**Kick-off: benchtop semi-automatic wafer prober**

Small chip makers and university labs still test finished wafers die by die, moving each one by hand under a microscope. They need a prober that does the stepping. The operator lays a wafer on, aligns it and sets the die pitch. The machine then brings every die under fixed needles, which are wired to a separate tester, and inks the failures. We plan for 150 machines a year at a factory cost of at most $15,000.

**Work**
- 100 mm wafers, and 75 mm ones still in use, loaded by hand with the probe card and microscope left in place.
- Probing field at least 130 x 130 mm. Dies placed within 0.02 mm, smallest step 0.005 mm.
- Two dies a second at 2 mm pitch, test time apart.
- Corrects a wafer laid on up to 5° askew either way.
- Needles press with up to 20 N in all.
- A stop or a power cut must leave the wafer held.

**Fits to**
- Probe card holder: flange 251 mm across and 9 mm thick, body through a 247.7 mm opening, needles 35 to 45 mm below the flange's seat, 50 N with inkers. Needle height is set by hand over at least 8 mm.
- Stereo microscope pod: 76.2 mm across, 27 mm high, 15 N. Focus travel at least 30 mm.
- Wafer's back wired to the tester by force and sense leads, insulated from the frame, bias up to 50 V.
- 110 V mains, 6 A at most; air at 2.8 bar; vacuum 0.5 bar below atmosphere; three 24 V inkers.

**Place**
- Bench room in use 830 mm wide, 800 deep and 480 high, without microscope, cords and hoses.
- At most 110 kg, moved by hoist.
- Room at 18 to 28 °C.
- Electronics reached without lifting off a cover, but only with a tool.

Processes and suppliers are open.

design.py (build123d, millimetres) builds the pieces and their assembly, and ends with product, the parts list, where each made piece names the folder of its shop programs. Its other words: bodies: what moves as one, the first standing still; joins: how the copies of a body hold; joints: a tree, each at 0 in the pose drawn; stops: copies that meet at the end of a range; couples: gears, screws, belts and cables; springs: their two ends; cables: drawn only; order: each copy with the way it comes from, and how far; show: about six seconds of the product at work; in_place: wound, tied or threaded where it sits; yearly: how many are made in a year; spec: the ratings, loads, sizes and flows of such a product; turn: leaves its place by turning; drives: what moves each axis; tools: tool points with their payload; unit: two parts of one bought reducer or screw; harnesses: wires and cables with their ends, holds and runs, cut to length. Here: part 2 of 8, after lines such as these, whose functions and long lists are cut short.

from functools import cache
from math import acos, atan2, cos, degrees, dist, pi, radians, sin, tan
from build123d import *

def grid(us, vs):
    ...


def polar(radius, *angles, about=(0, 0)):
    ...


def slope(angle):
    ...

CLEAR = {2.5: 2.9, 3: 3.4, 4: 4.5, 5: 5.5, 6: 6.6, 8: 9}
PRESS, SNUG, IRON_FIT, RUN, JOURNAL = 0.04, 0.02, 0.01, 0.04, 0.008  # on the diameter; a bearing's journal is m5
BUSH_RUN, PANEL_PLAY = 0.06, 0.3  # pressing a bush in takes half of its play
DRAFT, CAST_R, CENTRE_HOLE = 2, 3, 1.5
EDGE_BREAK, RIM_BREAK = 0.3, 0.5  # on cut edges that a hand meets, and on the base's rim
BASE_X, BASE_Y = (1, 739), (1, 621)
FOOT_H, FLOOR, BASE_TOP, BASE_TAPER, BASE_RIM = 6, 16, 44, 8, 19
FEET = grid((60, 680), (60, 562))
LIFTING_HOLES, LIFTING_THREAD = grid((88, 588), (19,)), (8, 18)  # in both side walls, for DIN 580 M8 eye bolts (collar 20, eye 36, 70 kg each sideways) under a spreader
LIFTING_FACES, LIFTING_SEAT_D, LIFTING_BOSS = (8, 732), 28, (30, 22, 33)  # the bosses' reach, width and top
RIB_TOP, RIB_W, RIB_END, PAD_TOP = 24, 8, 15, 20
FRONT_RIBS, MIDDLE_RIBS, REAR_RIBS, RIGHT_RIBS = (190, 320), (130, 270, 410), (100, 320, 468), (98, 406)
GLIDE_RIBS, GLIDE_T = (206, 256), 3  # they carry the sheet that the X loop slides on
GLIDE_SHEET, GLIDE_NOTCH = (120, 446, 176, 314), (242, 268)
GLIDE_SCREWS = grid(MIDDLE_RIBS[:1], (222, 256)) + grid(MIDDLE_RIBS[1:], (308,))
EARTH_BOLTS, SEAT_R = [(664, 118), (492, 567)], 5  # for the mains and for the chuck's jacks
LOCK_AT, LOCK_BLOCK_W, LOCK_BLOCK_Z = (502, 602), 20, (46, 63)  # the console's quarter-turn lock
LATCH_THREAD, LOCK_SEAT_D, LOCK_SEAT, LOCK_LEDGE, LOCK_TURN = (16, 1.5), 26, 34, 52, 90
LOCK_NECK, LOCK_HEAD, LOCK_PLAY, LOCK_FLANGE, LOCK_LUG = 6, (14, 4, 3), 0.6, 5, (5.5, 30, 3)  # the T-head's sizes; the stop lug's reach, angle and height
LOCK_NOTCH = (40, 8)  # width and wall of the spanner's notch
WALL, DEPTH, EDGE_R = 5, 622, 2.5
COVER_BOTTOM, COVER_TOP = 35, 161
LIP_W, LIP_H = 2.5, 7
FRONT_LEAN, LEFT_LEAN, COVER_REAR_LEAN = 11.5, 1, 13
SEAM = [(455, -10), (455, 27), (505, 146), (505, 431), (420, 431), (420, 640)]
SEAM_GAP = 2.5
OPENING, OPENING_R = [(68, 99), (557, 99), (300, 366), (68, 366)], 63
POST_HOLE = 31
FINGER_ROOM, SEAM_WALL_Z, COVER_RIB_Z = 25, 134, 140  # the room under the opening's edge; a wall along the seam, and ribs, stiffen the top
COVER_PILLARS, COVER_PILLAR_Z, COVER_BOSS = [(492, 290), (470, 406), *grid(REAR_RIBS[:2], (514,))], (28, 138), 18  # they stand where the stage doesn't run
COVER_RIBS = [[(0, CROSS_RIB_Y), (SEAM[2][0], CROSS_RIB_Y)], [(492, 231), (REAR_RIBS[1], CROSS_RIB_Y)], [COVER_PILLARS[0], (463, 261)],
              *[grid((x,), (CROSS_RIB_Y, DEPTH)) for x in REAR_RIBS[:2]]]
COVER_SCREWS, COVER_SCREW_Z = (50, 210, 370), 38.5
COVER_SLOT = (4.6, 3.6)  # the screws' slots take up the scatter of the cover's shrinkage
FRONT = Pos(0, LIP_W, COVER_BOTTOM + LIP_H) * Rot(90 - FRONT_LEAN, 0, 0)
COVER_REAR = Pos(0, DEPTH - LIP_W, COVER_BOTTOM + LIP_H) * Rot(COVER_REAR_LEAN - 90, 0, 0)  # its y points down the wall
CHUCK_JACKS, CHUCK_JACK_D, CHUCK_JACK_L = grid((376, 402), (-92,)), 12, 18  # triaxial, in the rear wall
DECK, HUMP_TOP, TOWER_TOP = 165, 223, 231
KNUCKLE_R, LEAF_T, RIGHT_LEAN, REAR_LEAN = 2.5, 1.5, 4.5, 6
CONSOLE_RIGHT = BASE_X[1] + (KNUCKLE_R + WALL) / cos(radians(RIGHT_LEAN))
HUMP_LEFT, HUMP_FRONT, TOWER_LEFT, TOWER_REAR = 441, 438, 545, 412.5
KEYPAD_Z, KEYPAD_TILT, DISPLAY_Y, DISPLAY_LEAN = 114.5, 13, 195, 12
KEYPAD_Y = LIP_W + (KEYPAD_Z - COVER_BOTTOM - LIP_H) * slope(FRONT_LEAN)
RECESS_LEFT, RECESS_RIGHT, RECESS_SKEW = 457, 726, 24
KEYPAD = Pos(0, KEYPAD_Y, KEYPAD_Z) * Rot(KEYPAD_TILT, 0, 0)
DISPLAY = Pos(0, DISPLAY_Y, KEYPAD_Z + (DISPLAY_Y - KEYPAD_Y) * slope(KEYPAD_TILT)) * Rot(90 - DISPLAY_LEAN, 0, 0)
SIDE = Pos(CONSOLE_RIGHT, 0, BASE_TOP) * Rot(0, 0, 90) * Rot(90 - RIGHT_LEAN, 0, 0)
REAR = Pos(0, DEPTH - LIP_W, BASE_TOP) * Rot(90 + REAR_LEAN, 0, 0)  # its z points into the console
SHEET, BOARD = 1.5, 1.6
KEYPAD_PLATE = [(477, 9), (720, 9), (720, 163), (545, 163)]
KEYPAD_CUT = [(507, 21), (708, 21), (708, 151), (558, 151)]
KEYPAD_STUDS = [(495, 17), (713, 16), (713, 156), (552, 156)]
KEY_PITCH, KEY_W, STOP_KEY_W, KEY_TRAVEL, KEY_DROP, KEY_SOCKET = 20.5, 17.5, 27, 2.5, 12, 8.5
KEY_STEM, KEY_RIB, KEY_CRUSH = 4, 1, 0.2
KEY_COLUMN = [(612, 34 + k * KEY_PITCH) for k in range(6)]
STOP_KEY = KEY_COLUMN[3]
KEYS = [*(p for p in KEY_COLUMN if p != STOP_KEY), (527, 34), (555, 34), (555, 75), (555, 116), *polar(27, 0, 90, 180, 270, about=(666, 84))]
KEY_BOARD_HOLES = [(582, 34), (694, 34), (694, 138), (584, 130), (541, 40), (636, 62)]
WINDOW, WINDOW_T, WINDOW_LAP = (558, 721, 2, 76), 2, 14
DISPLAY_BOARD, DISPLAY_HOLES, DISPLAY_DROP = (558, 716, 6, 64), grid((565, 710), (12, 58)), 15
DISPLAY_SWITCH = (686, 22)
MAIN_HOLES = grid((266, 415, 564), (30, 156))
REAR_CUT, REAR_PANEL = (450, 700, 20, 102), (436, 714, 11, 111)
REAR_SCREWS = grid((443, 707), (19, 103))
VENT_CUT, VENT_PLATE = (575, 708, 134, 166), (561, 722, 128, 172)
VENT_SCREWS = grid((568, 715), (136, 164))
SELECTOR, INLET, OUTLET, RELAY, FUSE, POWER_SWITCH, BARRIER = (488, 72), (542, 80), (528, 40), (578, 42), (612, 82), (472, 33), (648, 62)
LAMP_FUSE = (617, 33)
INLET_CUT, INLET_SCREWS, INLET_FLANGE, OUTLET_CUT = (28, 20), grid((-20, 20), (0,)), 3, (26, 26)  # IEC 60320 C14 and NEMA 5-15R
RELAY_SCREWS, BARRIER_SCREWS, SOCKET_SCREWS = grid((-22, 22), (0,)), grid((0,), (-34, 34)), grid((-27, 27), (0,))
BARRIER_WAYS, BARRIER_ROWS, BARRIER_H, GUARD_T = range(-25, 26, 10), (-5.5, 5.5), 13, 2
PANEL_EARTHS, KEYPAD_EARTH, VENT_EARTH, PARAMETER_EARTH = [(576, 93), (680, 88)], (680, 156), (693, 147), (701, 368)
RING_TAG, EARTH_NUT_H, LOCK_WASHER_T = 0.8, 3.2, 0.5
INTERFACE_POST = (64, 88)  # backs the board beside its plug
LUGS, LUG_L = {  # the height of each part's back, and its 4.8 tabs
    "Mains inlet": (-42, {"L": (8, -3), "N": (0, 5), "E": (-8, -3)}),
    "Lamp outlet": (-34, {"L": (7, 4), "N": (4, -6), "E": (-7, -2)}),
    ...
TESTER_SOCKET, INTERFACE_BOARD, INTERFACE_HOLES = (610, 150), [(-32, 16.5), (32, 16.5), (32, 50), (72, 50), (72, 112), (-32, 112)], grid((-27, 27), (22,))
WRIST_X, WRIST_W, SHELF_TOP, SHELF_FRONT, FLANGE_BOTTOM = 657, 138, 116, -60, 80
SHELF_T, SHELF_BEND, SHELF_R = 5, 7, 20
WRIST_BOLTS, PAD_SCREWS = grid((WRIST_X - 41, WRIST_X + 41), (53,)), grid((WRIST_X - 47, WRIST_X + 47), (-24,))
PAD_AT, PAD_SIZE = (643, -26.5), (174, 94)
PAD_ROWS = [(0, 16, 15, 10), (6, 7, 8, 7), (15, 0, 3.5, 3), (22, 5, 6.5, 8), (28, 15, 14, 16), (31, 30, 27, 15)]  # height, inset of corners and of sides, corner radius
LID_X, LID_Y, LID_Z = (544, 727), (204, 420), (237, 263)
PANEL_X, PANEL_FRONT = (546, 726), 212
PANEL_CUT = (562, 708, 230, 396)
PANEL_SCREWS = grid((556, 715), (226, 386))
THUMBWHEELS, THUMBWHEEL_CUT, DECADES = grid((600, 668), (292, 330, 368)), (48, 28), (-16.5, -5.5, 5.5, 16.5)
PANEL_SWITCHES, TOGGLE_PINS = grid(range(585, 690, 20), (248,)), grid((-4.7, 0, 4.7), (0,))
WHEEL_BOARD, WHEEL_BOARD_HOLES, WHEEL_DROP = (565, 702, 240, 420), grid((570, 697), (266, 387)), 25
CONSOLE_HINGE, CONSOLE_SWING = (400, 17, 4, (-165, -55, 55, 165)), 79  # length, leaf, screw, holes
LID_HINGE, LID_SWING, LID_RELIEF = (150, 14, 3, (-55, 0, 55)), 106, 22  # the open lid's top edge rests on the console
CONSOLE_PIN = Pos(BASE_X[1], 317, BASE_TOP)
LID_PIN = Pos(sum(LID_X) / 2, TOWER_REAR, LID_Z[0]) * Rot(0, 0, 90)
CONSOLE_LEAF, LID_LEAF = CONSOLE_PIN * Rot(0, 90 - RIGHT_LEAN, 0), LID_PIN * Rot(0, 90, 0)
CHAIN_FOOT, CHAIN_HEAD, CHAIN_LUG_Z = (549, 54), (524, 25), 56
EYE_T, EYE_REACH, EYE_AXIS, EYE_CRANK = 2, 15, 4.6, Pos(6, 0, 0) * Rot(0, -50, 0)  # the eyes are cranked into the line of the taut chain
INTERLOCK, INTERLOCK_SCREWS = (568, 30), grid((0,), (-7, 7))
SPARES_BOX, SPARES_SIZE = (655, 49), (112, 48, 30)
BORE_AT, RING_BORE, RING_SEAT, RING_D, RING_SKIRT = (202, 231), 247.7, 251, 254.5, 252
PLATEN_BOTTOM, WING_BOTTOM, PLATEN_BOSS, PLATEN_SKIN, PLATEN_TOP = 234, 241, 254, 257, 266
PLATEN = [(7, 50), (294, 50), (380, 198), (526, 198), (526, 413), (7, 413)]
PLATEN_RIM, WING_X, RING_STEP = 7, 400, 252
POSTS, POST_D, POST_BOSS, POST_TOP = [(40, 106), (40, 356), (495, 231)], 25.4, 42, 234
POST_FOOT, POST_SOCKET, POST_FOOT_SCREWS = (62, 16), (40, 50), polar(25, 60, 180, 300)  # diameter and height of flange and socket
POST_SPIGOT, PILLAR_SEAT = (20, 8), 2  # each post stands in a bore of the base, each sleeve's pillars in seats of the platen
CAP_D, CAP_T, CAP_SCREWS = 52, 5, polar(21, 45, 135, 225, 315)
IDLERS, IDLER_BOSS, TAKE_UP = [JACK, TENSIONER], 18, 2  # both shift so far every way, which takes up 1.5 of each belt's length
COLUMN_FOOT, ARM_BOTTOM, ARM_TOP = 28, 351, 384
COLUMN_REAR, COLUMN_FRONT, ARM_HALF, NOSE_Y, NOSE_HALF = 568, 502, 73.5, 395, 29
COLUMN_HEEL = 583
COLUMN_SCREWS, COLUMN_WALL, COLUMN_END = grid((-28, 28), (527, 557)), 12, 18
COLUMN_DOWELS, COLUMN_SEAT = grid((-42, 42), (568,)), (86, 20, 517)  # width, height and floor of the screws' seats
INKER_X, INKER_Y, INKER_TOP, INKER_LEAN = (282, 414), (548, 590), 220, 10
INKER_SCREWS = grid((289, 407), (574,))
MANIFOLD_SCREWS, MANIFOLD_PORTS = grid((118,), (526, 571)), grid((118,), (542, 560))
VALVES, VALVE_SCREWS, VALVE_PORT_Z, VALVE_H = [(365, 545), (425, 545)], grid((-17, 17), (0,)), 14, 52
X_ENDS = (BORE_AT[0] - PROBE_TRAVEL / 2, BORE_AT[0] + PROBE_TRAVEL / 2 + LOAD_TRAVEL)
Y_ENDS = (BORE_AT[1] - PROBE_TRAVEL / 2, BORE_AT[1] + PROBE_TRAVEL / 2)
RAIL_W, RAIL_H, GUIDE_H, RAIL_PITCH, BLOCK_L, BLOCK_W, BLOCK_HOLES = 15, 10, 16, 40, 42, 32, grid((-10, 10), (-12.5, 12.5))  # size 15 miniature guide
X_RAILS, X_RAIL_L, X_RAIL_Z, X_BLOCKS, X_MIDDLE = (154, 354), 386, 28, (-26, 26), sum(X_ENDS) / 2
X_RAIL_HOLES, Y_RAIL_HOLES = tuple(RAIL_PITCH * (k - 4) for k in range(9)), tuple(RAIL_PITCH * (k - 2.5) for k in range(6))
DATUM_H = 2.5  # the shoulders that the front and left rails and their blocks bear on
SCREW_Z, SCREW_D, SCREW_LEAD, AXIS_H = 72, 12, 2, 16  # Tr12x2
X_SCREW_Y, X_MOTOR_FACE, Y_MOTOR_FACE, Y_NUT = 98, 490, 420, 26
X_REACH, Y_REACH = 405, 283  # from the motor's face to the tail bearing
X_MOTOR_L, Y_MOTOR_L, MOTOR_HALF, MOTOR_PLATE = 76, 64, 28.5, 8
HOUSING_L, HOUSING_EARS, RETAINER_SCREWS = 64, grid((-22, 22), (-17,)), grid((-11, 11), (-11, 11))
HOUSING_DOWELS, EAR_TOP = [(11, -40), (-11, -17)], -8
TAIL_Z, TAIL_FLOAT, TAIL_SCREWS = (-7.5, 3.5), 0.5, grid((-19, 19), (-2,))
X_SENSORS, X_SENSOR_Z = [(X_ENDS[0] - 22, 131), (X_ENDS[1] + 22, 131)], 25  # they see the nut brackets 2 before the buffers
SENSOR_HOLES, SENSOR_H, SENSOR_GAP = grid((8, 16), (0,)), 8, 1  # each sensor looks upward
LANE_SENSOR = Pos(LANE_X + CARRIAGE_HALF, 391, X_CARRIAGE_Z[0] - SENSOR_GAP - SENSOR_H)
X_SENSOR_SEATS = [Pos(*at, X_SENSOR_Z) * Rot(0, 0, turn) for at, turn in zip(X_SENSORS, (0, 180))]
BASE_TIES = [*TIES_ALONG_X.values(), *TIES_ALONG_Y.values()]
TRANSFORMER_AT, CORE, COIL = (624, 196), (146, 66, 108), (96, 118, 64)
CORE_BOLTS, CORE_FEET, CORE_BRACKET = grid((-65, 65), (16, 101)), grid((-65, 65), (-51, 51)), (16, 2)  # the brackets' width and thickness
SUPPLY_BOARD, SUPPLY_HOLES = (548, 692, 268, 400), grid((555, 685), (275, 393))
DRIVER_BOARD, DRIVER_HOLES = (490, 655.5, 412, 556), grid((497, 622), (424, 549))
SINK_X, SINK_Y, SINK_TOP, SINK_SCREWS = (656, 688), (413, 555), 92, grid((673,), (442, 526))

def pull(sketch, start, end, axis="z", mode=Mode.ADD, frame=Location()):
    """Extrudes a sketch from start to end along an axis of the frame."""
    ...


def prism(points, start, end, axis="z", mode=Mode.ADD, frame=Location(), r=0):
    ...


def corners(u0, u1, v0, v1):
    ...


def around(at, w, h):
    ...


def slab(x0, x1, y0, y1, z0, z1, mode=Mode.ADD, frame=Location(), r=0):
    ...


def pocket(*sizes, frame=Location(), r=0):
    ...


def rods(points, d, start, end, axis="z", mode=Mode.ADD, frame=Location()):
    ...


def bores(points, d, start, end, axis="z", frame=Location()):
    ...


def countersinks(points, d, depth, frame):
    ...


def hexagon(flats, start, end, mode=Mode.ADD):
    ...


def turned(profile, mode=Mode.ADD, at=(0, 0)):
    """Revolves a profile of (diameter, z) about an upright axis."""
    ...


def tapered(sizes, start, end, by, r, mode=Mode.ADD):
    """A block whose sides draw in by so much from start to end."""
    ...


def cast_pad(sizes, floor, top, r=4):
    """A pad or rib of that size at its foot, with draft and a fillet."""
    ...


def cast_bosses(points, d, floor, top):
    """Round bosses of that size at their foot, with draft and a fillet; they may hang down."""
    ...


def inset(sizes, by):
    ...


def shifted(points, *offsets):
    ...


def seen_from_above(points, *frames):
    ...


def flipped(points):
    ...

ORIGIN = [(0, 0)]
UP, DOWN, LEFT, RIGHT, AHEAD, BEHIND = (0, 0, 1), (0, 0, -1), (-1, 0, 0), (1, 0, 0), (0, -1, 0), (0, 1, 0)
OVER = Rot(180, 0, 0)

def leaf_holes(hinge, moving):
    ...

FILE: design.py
# Base and cover

def base_pads():
    """The machined pads as (sizes, top), and the round ones as (places, diameter, top)"""
    drive, ear = SCREW_Z - AXIS_H, X_MOTOR_FACE + HOUSING_EARS[0][1]
    pads = [(around((X_MIDDLE, X_RAILS[0]), X_RAIL_L + 4, 26), X_RAIL_Z + DATUM_H),
            (around((X_MIDDLE, X_RAILS[1]), X_RAIL_L + 4, 26), X_RAIL_Z),
            (around((X_MOTOR_FACE - X_REACH + TAIL_SCREWS[0][1], X_SCREW_Y), 18, 54), drive),
            ((POSTS[0][0], X_MOTOR_FACE - X_REACH, X_SCREW_Y - 14, X_SCREW_Y + 22), POST_BOSS),
            ((X_MOTOR_FACE - HOUSING_L, ear, X_SCREW_Y - 17, X_SCREW_Y + 17), drive),
            (around((ear - 1, X_SCREW_Y), 22, 62), drive),
            *[(around(at, 32, 22), X_SENSOR_Z) for at in shifted(seen_from_above(SENSOR_HOLES[:1], *X_SENSOR_SEATS), (0, 4))],
            (around(*seen_from_above(SENSOR_HOLES[:1], LANE_SENSOR), 28, 14), LANE_SENSOR.position.Z),
            ((BORE_AT[0] - 80, BORE_AT[0] + 80, COLUMN_FRONT - 3, COLUMN_HEEL + 3), COLUMN_FOOT),
            ((*SINK_X, *SINK_Y), PAD_TOP),
            ((INTERLOCK[0] - 8, INTERLOCK[0] + 8, RIB_END - 1, CHAIN_FOOT[1] + 9), BASE_TOP),
            ((CHAIN_FOOT[0] - 8, INTERLOCK[0], CHAIN_FOOT[1] - 7, CHAIN_FOOT[1] + 7), BASE_TOP),
            ((*inset(lock_notch(), -LOCK_NOTCH[1])[:3], DEPTH - RIB_END + 1), BASE_TOP)]
    bosses = [(POSTS[:2], 66, POST_BOSS), (POSTS[2:], 82, POST_BOSS), (shifted(CORE_FEET, TRANSFORMER_AT), 26, PAD_TOP),
              (SUPPLY_HOLES + DRIVER_HOLES + shifted(VALVE_SCREWS, *VALVES) + BASE_TIES + EARTH_BOLTS, 14, PAD_TOP), (COVER_PILLARS, COVER_BOSS, COVER_PILLAR_Z[0])]
    return pads, bosses


def lock_notch():
    return LOCK_AT[0] - LOCK_NOTCH[0] / 2, LOCK_AT[0] + LOCK_NOTCH[0] / 2, LOCK_AT[1] - 16, DEPTH + 10


def spanner_room():
    """A notch under the rear rim, open behind and below"""
    with BuildPart() as room:
        tapered(lock_notch(), FOOT_H, LOCK_SEAT - 2, 1, 8)
        fillet(room.edges().group_by(Axis.Z)[-1], CAST_R)
    return room.part


def base_form():
    with BuildPart() as form:
        tapered((*BASE_X, *BASE_Y), BASE_TOP, FOOT_H, BASE_TAPER, 0)
        fillet(form.edges().filter_by(lambda e: e.center().Z < BASE_TOP - 1), CAST_R)
    return form.part


def base_casting(stock=0):
    """A ribbed tub. Its rim and pads stand higher by the stock for machining."""
    outside, (pads, bosses) = (*BASE_X, *BASE_Y), base_pads()
    bays = zip((FRONT_RIBS, MIDDLE_RIBS, REAR_RIBS, BORE_AT[:1]), (RIB_END, *X_RAILS, X_RAILS[1]), (*X_RAILS, DEPTH - RIB_END, COLUMN_FRONT + RIB_W))
    ribs = [(x - RIB_W / 2, x + RIB_W / 2, front, rear) for places, front, rear in bays for x in places]
    ribs += [(REAR_RIBS[-1], BASE_X[1] - RIB_END, y - RIB_W / 2, y + RIB_W / 2) for y in RIGHT_RIBS]
    ribs += [(MIDDLE_RIBS[0], POSTS[2][0], y - RIB_W / 2, y + RIB_W / 2) for y in GLIDE_RIBS]
    (left, right), (reach, width, height) = LIFTING_FACES, LIFTING_BOSS
    lifting = [(*ends, y - width / 2, y + width / 2) for ends in ((left + 2 * CAST_R, left + reach), (right - reach, right - 2 * CAST_R)) for y, _ in LIFTING_HOLES]
    with BuildPart() as round_pads:
        add([boss for places, d, top in bosses for boss in cast_bosses(places, d, FLOOR, top + stock)])
        split(bisect_by=Plane.YZ.offset(BASE_TAPER + 3))
    with BuildPart() as casting:
        add(base_form())
        tapered(inset(outside, BASE_RIM - 2), BASE_TOP, FLOOR, 3, 12, Mode.SUBTRACT)
        fillet(casting.faces().filter_by(Axis.Z).sort_by(Axis.Z)[1].edges(), CAST_R)
        if stock:
            extrude(casting.faces().sort_by(Axis.Z)[-1], stock, taper=DRAFT)
        add([cast_pad(rib, FLOOR, RIB_TOP, 3) for rib in ribs])
        add([cast_pad(boss, FLOOR, height) for boss in lifting])
        add([cast_pad(sizes, FLOOR, top + stock) for sizes, top in pads])
        add(round_pads.solids())
        add(spanner_room(), mode=Mode.SUBTRACT)
    return casting.part


def base_seats():
    """Sizes and floors of the seats for the front rail, the cover, the sensors, the front post, the X motor's plate, the glide sheet and the console's hinge."""
    ledge, front, rear, out = LIP_W + WALL + 1, SEAM[0][0] + 6, SEAM[-1][0] + 6, 20
    rebates = [(-out, front, -out, ledge), (-out, ledge, -out, DEPTH + out), (-out, rear, DEPTH - ledge + 1.5, DEPTH + out)]
    return [(around((X_MIDDLE, X_RAILS[0] + 5), X_RAIL_L + 18, RAIL_W + 10), X_RAIL_Z), *[(sizes, COVER_BOTTOM) for sizes in rebates],
            ((-out, rear, DEPTH - BASE_RIM / 2, DEPTH + out), COVER_BOTTOM + LIP_H - 0.3),
            *[(around(at, 56, 22), X_SENSOR_Z) for at in seen_from_above(SENSOR_HOLES[:1], *X_SENSOR_SEATS)],
            ((POSTS[0][0], X_MOTOR_FACE - X_REACH - 9, X_SCREW_Y - 24, X_SCREW_Y + 32), POST_BOSS),
            ((X_MOTOR_FACE - MOTOR_PLATE - 1.5, X_MOTOR_FACE + 5, X_SCREW_Y - 40, X_SCREW_Y + 40), SCREW_Z - MOTOR_HALF - 2),
            (inset(GLIDE_SHEET, -2), PAD_TOP),
            (around(tuple(CONSOLE_PIN.position), 2 * BASE_RIM + 14, CONSOLE_HINGE[0] + 2), BASE_TOP - KNUCKLE_R)]


def rim_chamfers():
    """Section, ends and axis of the chamfers on the rim's machined edges, where a hand meets them"""
    right, (front, rear), hinge = BASE_X[1], BASE_Y, around(tuple(CONSOLE_PIN.position), 0, CONSOLE_HINGE[0])[2:]
    outer = lambda z: inset((*BASE_X, *BASE_Y), BASE_TAPER * (BASE_TOP - z) / (BASE_TOP - FOOT_H))
    section = lambda edge, way, z: [(edge + way * (out - RIM_BREAK), z + up) for out, up in ((2, -2), (2, 1), (-1, 1))]
    rebate, leaf = outer(COVER_BOTTOM), BASE_TOP - KNUCKLE_R
    return [(section(rebate[2], -1, COVER_BOTTOM), 0, SEAM[0][0], "x"), (section(front, -1, BASE_TOP), SEAM[0][0], right + 1, "x"),
            (section(rebate[3], 1, COVER_BOTTOM), 0, SEAM[-1][0], "x"), (section(rear, 1, BASE_TOP), SEAM[-1][0], right + 1, "x"),
            (section(rebate[0], -1, COVER_BOTTOM), 0, DEPTH, "y"), (section(right, 1, BASE_TOP), 0, DEPTH, "y"), (section(outer(leaf)[1], 1, leaf), *hinge, "y")]


def make_base():
    with BuildPart() as base:
        add(base_casting())
        for sizes, floor in base_seats():
            pocket(*sizes, floor, SCREW_Z, r=SEAT_R)
        for edge in rim_chamfers():
            prism(*edge, Mode.SUBTRACT)
        bores(POSTS[:2], POST_FOOT[0] + 6, POST_BOSS, BASE_TOP)
        bores(POSTS, POST_SPIGOT[0], POST_BOSS - POST_SPIGOT[1] - 2, POST_BOSS)
        for points, d, top, depth in base_threads():
            bores(points, d, top, top - depth)
        for points, d, top in base_dowels():
            bores(points, d - IRON_FIT, top, top - 2 * d)
        bores(FEET, 8, FOOT_H, FLOOR)
        for face, way in zip(LIFTING_FACES, (1, -1)):
            bores(LIFTING_HOLES, LIFTING_SEAT_D, face, face - way * BASE_RIM, "x")
            bores(LIFTING_HOLES, LIFTING_THREAD[0], face, face + way * LIFTING_THREAD[1], "x")
        bores([LOCK_AT], LOCK_SEAT_D, FOOT_H, LOCK_SEAT)
        bores([LOCK_AT], LATCH_THREAD[0], LOCK_SEAT, BASE_TOP)
        bores(grid(COVER_SCREWS, (COVER_SCREW_Z,)), 3, DEPTH, DEPTH - BASE_RIM - 3, "y")
    return base.part


def base_threads():
    """Tapped from above: places, thread, top and depth."""
    along_x = lambda points: [(X_MOTOR_FACE + w, X_SCREW_Y + u) for u, w in points]
    return [(grid([X_MIDDLE + u for u in X_RAIL_HOLES], X_RAILS), 3, X_RAIL_Z, 9),
            (seen_from_above(SENSOR_HOLES, *X_SENSOR_SEATS), 3, X_SENSOR_Z, 9),
            (seen_from_above(SENSOR_HOLES, LANE_SENSOR), 3, LANE_SENSOR.position.Z, 9),
            (SUPPLY_HOLES + DRIVER_HOLES + shifted(VALVE_SCREWS, *VALVES) + BASE_TIES + GLIDE_SCREWS, 3, PAD_TOP, 9),
            (shifted(INTERLOCK_SCREWS, INTERLOCK), 3, BASE_TOP, 9),
            (COVER_PILLARS, 6, COVER_PILLAR_Z[0], 14),
            (EARTH_BOLTS, 4, PAD_TOP, 11),
            (along_x(shifted(TAIL_SCREWS, (0, -X_REACH))), 4, SCREW_Z - AXIS_H, 11),
            (seen_from_above(leaf_holes(CONSOLE_HINGE, False), CONSOLE_PIN), 4, BASE_TOP - KNUCKLE_R, 12),
            ([CHAIN_FOOT], 4, BASE_TOP, 12),
            (along_x(HOUSING_EARS), 5, SCREW_Z - AXIS_H, 12),
            (shifted(POST_FOOT_SCREWS, *POSTS), 5, POST_BOSS, 13),
            (shifted(CORE_FEET, TRANSFORMER_AT) + SINK_SCREWS, 5, PAD_TOP, PAD_TOP - FOOT_H),
            (shifted(COLUMN_SCREWS, (BORE_AT[0], 0)), 8, COLUMN_FOOT, COLUMN_FOOT - FOOT_H)]


def base_dowels():
    """Reamed from above: places, dowel and top."""
    return [([(X_MOTOR_FACE + w, X_SCREW_Y + u) for u, w in HOUSING_DOWELS], 4, SCREW_Z - AXIS_H), (shifted(COLUMN_DOWELS, (BORE_AT[0], 0)), 6, COLUMN_FOOT)]


def make_foot():
    with BuildPart() as foot:
        turned([(0, 0), (42, 0), (46, FOOT_H), (8, FOOT_H), (8, FLOOR - 1), (0, FLOOR - 1)])
    return foot.part


def make_glide_sheet():
    """Its notch leaves room for the tie at the X loop's fixed end"""
    (x0, x1, y0, y1), (x, y) = GLIDE_SHEET, GLIDE_NOTCH
    with BuildPart() as sheet:
        prism([(x0, y0), (x1, y0), (x1, y1), (x, y1), (x, y), (x0, y)], 0, GLIDE_T, r=5)
        bores(GLIDE_SCREWS, CLEAR[3], 0, GLIDE_T)
    return sheet.part


def front_y(z):
    return LIP_W + (z - COVER_BOTTOM - LIP_H) * slope(FRONT_LEAN)


def beyond_seam(side):
    """All that lies to the left (-1) or right (1) of the seam between cover and console, with half the gap."""
    far = SEAM[0][0] + side * 500
    with BuildSketch() as region:
        Polygon(*[*SEAM, (far, SEAM[-1][1]), (far, SEAM[0][1])][::-side], align=None)
        offset(amount=SEAM_GAP / 2, kind=Kind.INTERSECTION)
    return region.sketch


def column_plan(grow, front=COLUMN_FRONT, rear=COLUMN_REAR):
    half = lambda y: NOSE_HALF + (ARM_HALF - NOSE_HALF) * (y - NOSE_Y) / (COLUMN_REAR - NOSE_Y) + grow
    return [(-half(front), front), (half(front), front), (half(rear), rear), (-half(rear), rear)]


def cover_body(t):
    """The cover's outer form above its lip (t = 0) or the room inside it (t = WALL)."""
    shoulder = COVER_BOTTOM + LIP_H
    with BuildPart() as body:
        slab(0, 540 - t, 0, DEPTH, shoulder, COVER_TOP - t)
        for wall in (FRONT, Pos(LIP_W, 0, shoulder) * Rot(0, LEFT_LEAN - 90, 0), COVER_REAR):
            split(bisect_by=Plane(wall).offset(-t), keep=Keep.BOTTOM)
        if not t:
            fillet(body.edges().filter_by(lambda e: e.center().Z > shoulder + 1), EDGE_R)
    return body.part


def cover_ribs():
    """The wall along the seam, which passes round the right post, the ribs, and the bosses that lie on the pillars."""
    with BuildSketch() as seam:
        offset(beyond_seam(1), WALL, kind=Kind.INTERSECTION)
        with Locations(POSTS[2]):
            Circle(POST_HOLE / 2 + WALL)
    with BuildSketch() as webs:
        for a, b in COVER_RIBS:
            with Locations(between(a, b, 0)):
                Rectangle(dist(a, b), WALL)
    with BuildPart() as ribs:
        pull(seam.sketch, SEAM_WALL_Z, COVER_TOP)
        pull(webs.sketch, COVER_RIB_Z, COVER_TOP)
        rods(COVER_PILLARS, COVER_BOSS, COVER_PILLAR_Z[1], COVER_TOP)
    return ribs.part


def make_cover():
    with BuildPart() as room:
        add(cover_body(WALL))
        add(cover_ribs(), mode=Mode.SUBTRACT)
    with BuildSketch() as slots:
        with Locations(*grid(COVER_SCREWS, (COVER_SCREW_Z,))):
            SlotOverall(*COVER_SLOT)
    with BuildPart() as cover:
        slab(0, 540, 0, DEPTH, COVER_BOTTOM, COVER_BOTTOM + LIP_H, r=EDGE_R + 1)
        fillet(cover.edges().group_by(Axis.Z)[-1], 2)
        add(cover_body(0))
        add(room.part, mode=Mode.SUBTRACT)
        pocket(*inset((0, 540, 0, DEPTH), LIP_W + WALL - 0.5), COVER_BOTTOM, COVER_BOTTOM + LIP_H)
        pull(beyond_seam(1), 0, COVER_TOP, mode=Mode.SUBTRACT)
        top = (COVER_TOP - WALL - 1, COVER_TOP)
        prism(OPENING, *top, mode=Mode.SUBTRACT, r=OPENING_R)
        prism(shifted(column_plan(0, COLUMN_FRONT - 1.5, COLUMN_HEEL), (BORE_AT[0], 0)), *top, mode=Mode.SUBTRACT, r=3)
        bores(POSTS, POST_HOLE, SEAM_WALL_Z, COVER_TOP)
        # Screws and lines of inker box and air manifold
        bores(INKER_SCREWS, CLEAR[3], *top)
        bores(MANIFOLD_SCREWS, CLEAR[4], *top)
        bores(MANIFOLD_PORTS, 11, *top)
        bores([(sum(INKER_X) / 2, INKER_SCREWS[0][1] - 2)], 22, *top)
        pull(slots.sketch, DEPTH, DEPTH - 10, "y", Mode.SUBTRACT)
        cored_holes(CHUCK_JACKS, CHUCK_JACK_D + 1.2, COVER_REAR, "y")
    return cover.part


def make_cover_pillar():
    with BuildPart() as pillar:
        hexagon(10, 0, COVER_PILLAR_Z[1] - COVER_PILLAR_Z[0])
        rods(ORIGIN, 6, -10, 0)
    return pillar.part


def make_chuck_jack():
    """Three-lug triaxial outside. Its pin and its guard, which the earthed shell hides, go on to an SMA socket inside"""
    with BuildPart() as jack:
        turned([(0, -CHUCK_JACK_L), (6.3, -CHUCK_JACK_L), (6.3, -12), (CHUCK_JACK_D, -12), (CHUCK_JACK_D, 0), (16, 0), (16, 2), (9.6, 2), (9.6, 14), (8.3, 14), (8.3, 6), (0, 6)])
        turned(corners(4.8, 5.6, 6, 12))
        for turn in (0, 120, 240):
            rods([(0, 10)], 2, 4.3, 5.5, "x", frame=Rot(0, 0, turn))
    return jack.part


def make_plate(w, h, t, r=1):
    with BuildPart() as plate:
        slab(*around((0, 0), w, h), 0, t, r=r)
    return plate.part


# Console

def console_body(t):
    """The console's outer form (t = 0) or the room inside it (t = WALL)."""
    with BuildPart() as recess:
        left, right = RECESS_LEFT - t / cos(radians(RECESS_SKEW)), 760 if t else RECESS_RIGHT
        prism([(left, 0), (right, 0), (right, 240), (left + 240 * slope(RECESS_SKEW), 240)], KEYPAD_Z - 20, DECK - t)
        slab(TOWER_LEFT - 10, 760, 0, 240, DECK - t, TOWER_TOP + 1)
        split(bisect_by=Plane(KEYPAD).offset(-t))
        split(bisect_by=Plane(DISPLAY).offset(-t))
    with BuildPart() as body:
        slab(380, 760, -10, DEPTH, BASE_TOP, DECK - t)
        slab(HUMP_LEFT + t, 760, HUMP_FRONT + t, DEPTH, BASE_TOP, HUMP_TOP - t)
        slab(TOWER_LEFT + t, 760, DISPLAY_Y - 10, DEPTH, BASE_TOP, HUMP_TOP - t)
        slab(TOWER_LEFT + t, 760, DISPLAY_Y - 10, TOWER_REAR - t, BASE_TOP, TOWER_TOP - t)
        for wall in (FRONT, SIDE, REAR * OVER):
            split(bisect_by=Plane(wall).offset(-t), keep=Keep.BOTTOM)
        if not t:
            walls = [Plane(FRONT), Plane(SIDE), Plane(REAR), Plane.XY.offset(DECK), Plane.XY.offset(HUMP_TOP), Plane.YZ.offset(HUMP_LEFT), Plane.XZ.offset(-HUMP_FRONT)]
            pairs = [(0, 1), (1, 2), (2, 4), (2, 5), (4, 5), (5, 6), (4, 6)]
            lies_in = lambda edge, plane: all(abs(plane.to_local_coords(edge @ s).Z) < 0.01 for s in (0, 1))
            fillet([e for e in body.edges() if any(lies_in(e, walls[a]) and lies_in(e, walls[b]) for a, b in pairs)], EDGE_R)
        add(recess.part, mode=Mode.SUBTRACT)
    return body.part


def cored_holes(points, d, wall, axis):
    """Holes through a slanting wall, along a draw of the mould. The frame's z points out of the wall."""
    for at in points:
        bores(ORIGIN, d, -WALL, 1.5 * WALL, axis, Pos((wall * Pos(*at, -WALL / 2)).position))


def cored_window(points, r, wall, way, depth=WALL + 1):
    """An opening in a slanting wall, along a draw of the mould."""
    with BuildSketch() as outline:
        Polygon(*points, align=None)
        fillet(outline.vertices(), r)
    extrude(wall * outline.sketch, depth / Plane(wall).z_dir.dot(Vector(way)), dir=-Vector(way), mode=Mode.SUBTRACT)


def make_console():
    with BuildPart() as console:
        add(console_body(0))
        slab(380, CONSOLE_RIGHT + 2, 0.5, DEPTH - 0.5, BASE_TOP, BASE_TOP + LIP_H, r=EDGE_R + 1)
        add(console_body(WALL), mode=Mode.SUBTRACT)
        pull(beyond_seam(-1), 0, TOWER_TOP, mode=Mode.SUBTRACT)
        bores(POSTS[2:], POST_HOLE + 7, DECK - WALL, DECK)
        # Lug for the stay chain, and post for the interface board
        prism([(front_y(CHAIN_LUG_Z) + 2, CHAIN_LUG_Z), (CHAIN_HEAD[1] + 6, CHAIN_LUG_Z), (CHAIN_HEAD[1] + 6, KEYPAD_Z), (KEYPAD_Y + 2, KEYPAD_Z - 3)], CHAIN_HEAD[0] - 5, CHAIN_HEAD[0] + 5, "x")
        bores([CHAIN_HEAD], 3.1, CHAIN_LUG_Z, CHAIN_LUG_Z + 14)
        rods(seen_from_above([INTERFACE_POST], INTERFACE), 9, DECK, HUMP_TOP - WALL)
        bores([INTERFACE_POST], 20, 0, 30, frame=INTERFACE)
        # Keypad
        cored_window(KEYPAD_CUT, 3, KEYPAD, UP)
        cored_holes(KEYPAD_STUDS, CLEAR[4], KEYPAD, "z")
        cored_holes([KEYPAD_EARTH], CLEAR[5], KEYPAD, "z")
        cored_holes(WRIST_BOLTS, CLEAR[6], FRONT, "y")
        # Display
        cored_window(corners(*inset(WINDOW, -0.4)), 1, DISPLAY, AHEAD, 1)
        cored_window(corners(WINDOW[0] + WINDOW_LAP, WINDOW[1] - WINDOW_LAP - 4, WINDOW[2] + 6, WINDOW[3] - 8), 3, DISPLAY, AHEAD)
        countersinks(DISPLAY_HOLES, 3, 2, DISPLAY * Pos(0, 0, -1))
        cored_holes(DISPLAY_HOLES, CLEAR[4], DISPLAY, "y")
        # Parameter panel, rear panel, vent, main board and hinge
        pocket(*PANEL_CUT, TOWER_TOP - WALL - 1, TOWER_TOP, r=3)
        cored_window(flipped(corners(*REAR_CUT))[::-1], 10, REAR * OVER, BEHIND)
        cored_window(flipped(corners(*VENT_CUT))[::-1], 3, REAR * OVER, BEHIND)
        bores(PANEL_SCREWS + seen_from_above(leaf_holes(LID_HINGE, False), LID_PIN), CLEAR[3], TOWER_TOP - WALL - 1, TOWER_TOP)
        cored_holes(flipped(REAR_SCREWS + VENT_SCREWS), 3.8, REAR * OVER, "y")
        cored_holes(MAIN_HOLES, 3.8, SIDE, "x")
        cored_holes(leaf_holes(CONSOLE_HINGE, True), 4.8, CONSOLE_LEAF * Pos(0, 0, KNUCKLE_R + WALL), "x")
    return console.part


def make_lock_block():
    """Bonded to the console's rear wall, in line with the lock stud. The stud's T-head passes its keyhole and turns over the ledge; the neck is wider than the slot, and so locates the wall."""
    length, width, _ = LOCK_HEAD
    with BuildPart() as block:
        slab(*around(LOCK_AT, LOCK_BLOCK_W, LOCK_BLOCK_W)[:3], DEPTH, *LOCK_BLOCK_Z, r=4)
        split(bisect_by=Plane(REAR).offset(WALL))
        bores([LOCK_AT], length + 2, LOCK_LEDGE, LOCK_BLOCK_Z[1])
        with BuildSketch(Plane.XY.offset(LOCK_LEDGE)):
            with Locations(LOCK_AT):
                Circle((LOCK_NECK + LOCK_PLAY) / 2)
                RectangleRounded(length + 2 * LOCK_PLAY, width + LOCK_PLAY, 1)
        extrude(amount=LOCK_BLOCK_Z[0] - LOCK_LEDGE, mode=Mode.SUBTRACT)
    return block.part


def lock_sector(radius, angle, mode):
    with BuildSketch(Plane.XZ) as section:
        Polygon(*corners(0, radius, LOCK_SEAT, LOCK_SEAT + LOCK_LUG[2]), align=None)
    revolve(section.sketch, Axis.Z, angle, mode=mode)


def make_lock_housing():
    """Screwed into the base from below. The ends of its recess stop the stud's lug at locked and at free"""
    with BuildPart() as housing:
        hexagon(19, LOCK_SEAT - LOCK_FLANGE, LOCK_SEAT)
        rods(ORIGIN, LATCH_THREAD[0], LOCK_SEAT, BASE_TOP)
        bores(ORIGIN, LOCK_NECK + 0.1, LOCK_SEAT - LOCK_FLANGE, BASE_TOP)
        lock_sector(LOCK_LUG[0] + 0.2, LOCK_LUG[1] + LOCK_TURN, Mode.SUBTRACT)
    return housing.part


def make_lock_stud():
    """Its T-head lies along y while it locks"""
    (length, width, height), under, head = LOCK_HEAD, LOCK_SEAT - LOCK_FLANGE - 0.2, LOCK_LEDGE + 0.3
    with BuildPart() as stud:
        turned([(0, head), (length, head), (length, head + height - 1), (length - 2, head + height), (0, head + height)])
        slab(*around((0, 0), width, length), head, head + height, Mode.INTERSECT)
        rods(ORIGIN, LOCK_NECK, under, head)
        lock_sector(*LOCK_LUG[:2], Mode.ADD)
        hexagon(10, under - 6, under)
    return stud.part


def make_keypad_plate():
    with BuildPart() as plate:
        prism(KEYPAD_PLATE, 0, SHEET, r=6)
        for at in KEYS[5:]:
            pocket(*around(at, KEY_W + 1, KEY_W + 1), 0, SHEET, r=1)
        pocket(*around((STOP_KEY[0], (KEY_COLUMN[0][1] + KEY_COLUMN[-1][1]) / 2), KEY_W + 1, 5 * KEY_PITCH + KEY_W + 1), 0, SHEET, r=1)
        pocket(*around(STOP_KEY, STOP_KEY_W + 1, KEY_W + 1), 0, SHEET, r=1)
        bores(KEYPAD_STUDS + KEY_BOARD_HOLES, 3, 0, SHEET)
        bores([KEYPAD_EARTH], 4, 0, SHEET)
    return plate.part


def key_form(width):
    with BuildPart() as form:
        tapered(around((0, 0), width, KEY_W), 0, 11, 2.25, 0)
        fillet(form.edges().filter_by(lambda e: 1 < e.center().Z < 10), 1.5)
        bores([(0, 50.5)], 80, -width / 2, width / 2, "x")
    return form.part


def make_key(width):
    """A shell with a boss, whose four crush ribs grip the switch's stem"""
    ceiling, mouth = KEY_SOCKET + 0.5, 4
    with BuildPart() as hollow:
        tapered(inset(around((0, 0), width, KEY_W), 1.6), 0, ceiling, 1.8, 0)
        fillet(hollow.edges().filter_by(lambda e: 1 < e.center().Z < ceiling - 1), 1)
        tapered(around((0, 0), 6.6, 6.6), ceiling, mouth, 0.1, 1, Mode.SUBTRACT)
        fillet(hollow.edges().group_by(Axis.Z)[-1], 0.5)
    with BuildPart() as key:
        add(key_form(width))
        add(hollow.part, mode=Mode.SUBTRACT)
        pocket(*around((0, 0), KEY_STEM + 0.3, KEY_STEM + 0.3), 0, KEY_SOCKET)
        rods(polar((KEY_STEM - KEY_CRUSH + KEY_RIB) / 2, 0, 90, 180, 270), KEY_RIB, mouth, KEY_SOCKET)
    return key.part


def make_key_switch():
    with BuildPart() as switch:
        slab(-7.5, 7.5, -7.5, 7.5, 0, 11)
        pocket(-4.05, 4.05, -4.05, 4.05, 5 - KEY_TRAVEL, 9)
        pocket(-2.05, 2.05, -2.05, 2.05, 9, 11)
    return switch.part


def make_key_stem():
    with BuildPart() as stem:
        slab(-4, 4, -4, 4, 5, 9)
        slab(*around((0, 0), KEY_STEM, KEY_STEM), 9, KEY_DROP + 3 + KEY_SOCKET)
    return stem.part


def make_window():
    with BuildPart() as window:
        slab(*WINDOW, 0, WINDOW_T, r=1)
        bores([DISPLAY_SWITCH], 6 + PANEL_PLAY, 0, WINDOW_T)
    return window.part


def make_toggle_switch(reach):
    """Its shoulder lies behind the panel, on z = 0, and its pins reach a board so far away."""
    with BuildPart() as switch:
        slab(-6.5, 6.5, -4, 4, -10, 0)
        for at in TOGGLE_PINS:
            slab(*around(at, 0.8, 2.4), -reach, -10)
            rods([at], 1.2, -reach - BOARD, 1 - reach)
        turned([(0, 0), (6, 0), (6, 7), (2.7, 7), (3.3, 15.5), (2, 16.7), (0, 16.7)])
    return switch.part

def make_wrist_bracket():
    under, thick = SHELF_TOP - SHELF_T, SHELF_T / cos(radians(FRONT_LEAN))
    x0, x1 = WRIST_X - WRIST_W / 2, WRIST_X + WRIST_W / 2
    with BuildPart() as bracket:
        prism([(SHELF_FRONT, under), (front_y(under) - thick, under), *polar(SHELF_T, 180 - FRONT_LEAN, about=(front_y(FLANGE_BOTTOM), FLANGE_BOTTOM)),
               (front_y(FLANGE_BOTTOM), FLANGE_BOTTOM), (front_y(SHELF_TOP), SHELF_TOP), (SHELF_FRONT, SHELF_TOP)], x0, x1, "x")
        fillet(bracket.edges().filter_by(Axis.Z).group_by(Axis.Y)[0], SHELF_R)
        fillet(bracket.edges().filter_by(Axis.X).sort_by_distance((WRIST_X, front_y(under) - thick, under))[0], SHELF_BEND)
        fillet(bracket.edges().filter_by(Axis.X).sort_by_distance((WRIST_X, front_y(SHELF_TOP), SHELF_TOP))[0], SHELF_BEND + SHELF_T)
        bores(WRIST_BOLTS, CLEAR[5], -1, SHELF_T + 1, frame=FRONT)
        bores(PAD_SCREWS, CLEAR[4], under, SHELF_TOP)
    return bracket.part


def make_wrist_pad():
    with BuildPart() as pad:
        for z, at_corner, at_side, r in PAD_ROWS:
            tips = corners(*inset(around((0, 0), *PAD_SIZE), at_corner))
            x, y = (size / 2 - at_side for size in PAD_SIZE)
            with BuildSketch(Plane.XY.offset(z)) as level:
                with BuildLine():
                    for k, middle in enumerate(((0, -y), (x, 0), (0, y), (-x, 0))):
                        ThreePointArc(tips[k], middle, tips[(k + 1) % 4])
                make_face()
                fillet(level.vertices(), r)
        loft()
        bores(shifted(PAD_SCREWS, (-PAD_AT[0], -PAD_AT[1])), 4, 0, 8)
    return pad.part


def make_lid():
    with BuildPart() as lid:
        slab(*LID_X, *LID_Y, *LID_Z)
        fillet(lid.edges().filter_by(lambda e: e.center().Z > LID_Z[0] + 1), 2)
        pocket(*inset((*LID_X, *LID_Y), WALL), LID_Z[0], LID_Z[1] - WALL, r=6)
        prism([(TOWER_REAR - 1, LID_Z[0]), (LID_Y[1], LID_Z[0]), (LID_Y[1], LID_Z[0] + (LID_Y[1] - TOWER_REAR + 1) * slope(LID_RELIEF))], *LID_X, "x", Mode.SUBTRACT)  # behind the pin
        bores(leaf_holes(LID_HINGE, True), CLEAR[3], 0, KNUCKLE_R + WALL, frame=LID_LEAF)
    return lid.part


def make_parameter_panel():
    with BuildPart() as panel:
        slab(*PANEL_X, PANEL_FRONT, TOWER_REAR, TOWER_TOP, LID_Z[0], r=1)
        pocket(-LID_HINGE[1] - 3, 6, -LID_HINGE[0] / 2 - 1, LID_HINGE[0] / 2 + 1, -KNUCKLE_R, 0, frame=LID_PIN, r=3)
        bores(leaf_holes(LID_HINGE, False), 3, 0, -6, frame=LID_PIN)
        for at in THUMBWHEELS:
            pocket(*around(at, *THUMBWHEEL_CUT), TOWER_TOP, LID_Z[0], r=2)
        pocket(PANEL_SWITCHES[0][0] - 10, PANEL_SWITCHES[-1][0] + 10, PANEL_SWITCHES[0][1] - 8, PANEL_SWITCHES[0][1] + 8, TOWER_TOP, LID_Z[0] - 3, r=4)
        bores(PANEL_SWITCHES, 6.2, TOWER_TOP, LID_Z[0])
        bores(PANEL_SCREWS + WHEEL_BOARD_HOLES, CLEAR[3], TOWER_TOP, LID_Z[0])
        bores([PARAMETER_EARTH], CLEAR[4], TOWER_TOP, LID_Z[0])
    return panel.part


def snap_in_body(cut, back, panel):
    """The body of a part whose flange lies on z = 0, with two arms that catch behind a panel of that thickness."""
    half, root = (cut[0] - PANEL_PLAY) / 2, -panel - 14
    slab(*inset(around((0, 0), *cut), PANEL_PLAY / 2), back, 0, r=2)
    for side in (Location(), Rot(0, 0, 180)):
        pocket(half - 2, half, -4.5, 4.5, root, 0, frame=side)
        prism([(half - 1, root), (half, root), (half, -panel - 5), (half + 0.8, -panel - 0.5), (half + 0.8, -panel), (half, -panel), (half, -0.5), (half - 1, -0.5)], -4, 4, "y", frame=side)


def make_thumbwheel_switch():
    """Four decades in one snap-in frame."""
    w, h = THUMBWHEEL_CUT
    with BuildPart() as switch:
        snap_in_body(THUMBWHEEL_CUT, TOWER_TOP - LID_Z[0] - WHEEL_DROP, LID_Z[0] - TOWER_TOP)
        slab(*around((0, 0), w + 4, h + 4), 0, 2.5, r=1)
        for x in DECADES:
            pocket(x - 4, x + 4, -9, 9, 1, 2.5)
            rods([(0, -6)], 24, x + 1, x + 3.5, "x")
    return switch.part


def make_rear_panel():
    with BuildPart() as panel:
        slab(*REAR_PANEL, 0, SHEET, r=3)
        bores(REAR_SCREWS + shifted(RELAY_SCREWS, RELAY) + shifted(BARRIER_SCREWS, BARRIER) + shifted(INLET_SCREWS, INLET), CLEAR[3], 0, SHEET)
        pocket(*around(INLET, *INLET_CUT), 0, SHEET, r=2)
        pocket(*around(OUTLET, *OUTLET_CUT), 0, SHEET, r=2)
        bores([SELECTOR], 10 + PANEL_PLAY, 0, SHEET)
        bores([FUSE, LAMP_FUSE, POWER_SWITCH], 12 + PANEL_PLAY, 0, SHEET)
        bores(PANEL_EARTHS, CLEAR[4], 0, SHEET)
    return panel.part


def make_vent_plate():
    socket = around(TESTER_SOCKET, 66, 19)
    holes = [(VENT_CUT[0] + 4 + 6 * k + 3 * (row % 2), VENT_CUT[2] + 3 + 5.2 * row) for row in range(6) for k in range(21)]
    with BuildPart() as plate:
        slab(*VENT_PLATE, 0, SHEET, r=3)
        bores([(u, v) for u, v in holes if not (socket[0] < u < socket[1] and socket[2] < v < socket[3]) and dist((u, v), VENT_EARTH) > 7], 4, 0, SHEET)
        bores([VENT_EARTH], CLEAR[4], 0, SHEET)
        pocket(*around(TESTER_SOCKET, 44, 8), 0, SHEET, r=1)
        bores(VENT_SCREWS + shifted(SOCKET_SCREWS, TESTER_SOCKET), CLEAR[3], 0, SHEET)
    return plate.part


def make_tester_socket():
    with BuildPart() as socket:
        slab(-31, 31, -7, 7, 0, 16)
        slab(-31, 31, 1, 7, 16, 28)
        bores(INTERFACE_HOLES, 3, 1, 7, "y")
        pocket(-20, 20, -0.9, 0.9, 0, 8)
        bores(SOCKET_SCREWS, 3, 0, 8)
    return socket.part


def tabs(name):
    back, places = LUGS[name]
    way = 1 if back > 0 else -1
    for x, y in places.values():
        slab(*around((x, y), 4.8, 0.8), back, back + way * LUG_L)
        bores([(x, back + way * (LUG_L - 2.5))], 2, y - 1, y + 1, "y")


def make_mains_inlet():
    with BuildPart() as inlet:
        slab(*inset(around((0, 0), *INLET_CUT), PANEL_PLAY / 2), -42, 0, r=2)
        slab(-25, 25, -11.5, 11.5, 0, INLET_FLANGE, r=8)
        bores(INLET_SCREWS, CLEAR[3], 0, INLET_FLANGE)
        prism([(-12, -8), (12, -8), (12, 3), (7, 8), (-7, 8), (-12, 3)], -13, 3, mode=Mode.SUBTRACT)
        for at in ((-7, -2), (0, 2), (7, -2)):
            slab(*around(at, 2, 4), -13, -1)
        tabs("Mains inlet")
    return inlet.part


def make_lamp_outlet():
    with BuildPart() as outlet:
        snap_in_body(OUTLET_CUT, -34, SHEET)
        slab(-15, 15, -15, 15, 0, 2.5, r=2)
        for x in (-6.35, 6.35):
            pocket(*around((x, 3), 2, 8), -14, 2.5)
        bores([(0, -8)], 5, -14, 2.5)
        tabs("Lamp outlet")
    return outlet.part


def make_selector_switch():
    """Its slotted shaft ends inside the bush, so that only a screwdriver turns it"""
    with BuildPart() as switch:
        turned([(0, -38), (30, -38), (30, -32), (50, -32), (50, -SHEET), (10, -SHEET), (10, 6), (6, 6), (6, 5), (0, 5)])
        pocket(-2.8, 2.8, -0.5, 0.5, 3.5, 5)
        tabs("Selector switch")
    return switch.part


def make_fuse_holder():
    with BuildPart() as holder:
        turned([(0, -36), (18, -36), (22, -32), (22, -SHEET), (12, -SHEET), (12, 7), (10.5, 7), (10, 14), (0, 14)])
        tabs("Fuse holder")
    return holder.part


def make_power_switch():
    with BuildPart() as switch:
        slab(-14, 14, -7, 7, -17, 0, r=1)
        turned([(0, 0), (12, 0), (12, 10), (4, 10), (6, 23), (4, 25), (0, 25)])
        tabs("Power switch")
    return switch.part


def make_relay():
    with BuildPart() as relay:
        slab(-26, 26, -8, 8, 0, 4, r=3)
        slab(-17, 17, -17, 17, 0, 46, r=2)
        bores(RELAY_SCREWS, 3, 0, 4)
        tabs("Lamp relay")
    return relay.part


def make_barrier_strip():
    with BuildPart() as strip:
        slab(-11, 11, -38, 38, 0, BARRIER_H, r=1)
        for y in BARRIER_WAYS:
            pocket(-11, 11, y - 4.2, y + 4.2, 7, BARRIER_H)
        rods(grid(BARRIER_ROWS, BARRIER_WAYS), 3.5, 7, 7 + RING_TAG)
        rods(grid(BARRIER_ROWS, BARRIER_WAYS), 6.5, 7 + RING_TAG, 10)
        for at in grid(BARRIER_ROWS, BARRIER_WAYS):
            pocket(*around(at, 7, 1), 9, 10)
        bores(BARRIER_SCREWS, 3, 0, BARRIER_H)
    return strip.part


def make_terminal_guard():
    with BuildPart() as guard:
        slab(-17, 17, -38, 38, 0, GUARD_T, r=3)
        bores(BARRIER_SCREWS, CLEAR[3], 0, GUARD_T)
        bores(grid(BARRIER_ROWS, BARRIER_WAYS), 4.5, 0, GUARD_T)  # for the screwdriver
    return guard.part


def make_interlock_switch():
    with BuildPart() as switch:
        slab(-7, 7, -11.5, 11.5, 0, 6, r=2)
        bores(INTERLOCK_SCREWS, 3.2, 0, 6)
    return switch.part


def make_chain_eye():
    """Its barrel is crimped on the stay chain."""
    with BuildPart() as eye:
        rods(ORIGIN, 10, 0, EYE_T)
        slab(0, EYE_CRANK.position.X, -5, 5, 0, EYE_T)
        slab(0, EYE_REACH, -5, 5, 0, EYE_T, frame=EYE_CRANK)
        rods([(0, EYE_AXIS)], 6.8, 7, EYE_REACH, "x", frame=EYE_CRANK)
        bores([(0, EYE_AXIS)], 5, 8, EYE_REACH, "x", EYE_CRANK)
        bores(ORIGIN, 4.2, 0, EYE_T)
    return eye.part


def make_spares_box():
    w, d, h = SPARES_SIZE
    with BuildPart() as box:
        slab(*around((0, 0), w, d), 0, h - 2, r=3)
        pocket(*around((0, 0), w - 4, d - 4), 2, h, r=1)
    return box.part


def make_spares_lid():
    w, d, _ = SPARES_SIZE
    with BuildPart() as lid:
        slab(*around((0, 0), w, d), 0, 2, r=3)
        slab(*around((0, 0), w - 4, d - 4), -4, 0, r=1)
        pocket(*around((0, 0), w - 7, d - 7), -4, 0)
    return lid.part


def make_spares_pouch():
    with BuildPart() as pouch:
        slab(-38, 38, -16, 16, 0, 20)
        fillet(pouch.edges(), 8)
    return pouch.part


# Platen, posts and lift

def platen_outline(grow=0):
    with BuildSketch() as outline:
        Polygon(*PLATEN, align=None)
        inner = outline.vertices().sort_by_distance(PLATEN[2])[0]
        fillet([v for v in outline.vertices() if v != inner], 2)
        fillet(outline.vertices().sort_by_distance(PLATEN[2])[0], 30)
        if grow:
            offset(amount=grow)
    return outline.sketch


def platen_underside(stock=0):
    """What the mould hollows out under the platen. Its bosses hang lower by the stock for machining"""
    low = PLATEN_BOTTOM - 1
    with BuildSketch(Plane.XY.offset(low)) as mouth:
        Polygon(*PLATEN, align=None)
        offset(amount=-PLATEN_RIM, kind=Kind.INTERSECTION)
        fillet(mouth.vertices(), 8)
    with BuildPart() as hollow:
        extrude(mouth.sketch, PLATEN_SKIN - low, taper=DRAFT)
        fillet(hollow.edges().group_by(Axis.Z)[-1], CAST_R)
        add(cast_bosses([BORE_AT], RING_D + 13, PLATEN_SKIN, WING_BOTTOM), mode=Mode.SUBTRACT)
        add(cast_bosses(POSTS, CAP_D + 2, PLATEN_SKIN, PLATEN_BOSS - stock) + cast_bosses(IDLERS, IDLER_BOSS, PLATEN_SKIN, PLATEN_BOSS - stock), mode=Mode.SUBTRACT)
        prism([(WING_X - 8, low), (PLATEN[3][0] + 20, low), (PLATEN[3][0] + 20, WING_BOTTOM), (WING_X, WING_BOTTOM)], 0, DEPTH, "y")
        # Relief over the loading place
        turned([(0, low), (164, low), (84, PLATEN_BOSS - 1), (0, PLATEN_BOSS - 1)], at=(X_ENDS[1], Y_ENDS[0]))
    return hollow.part
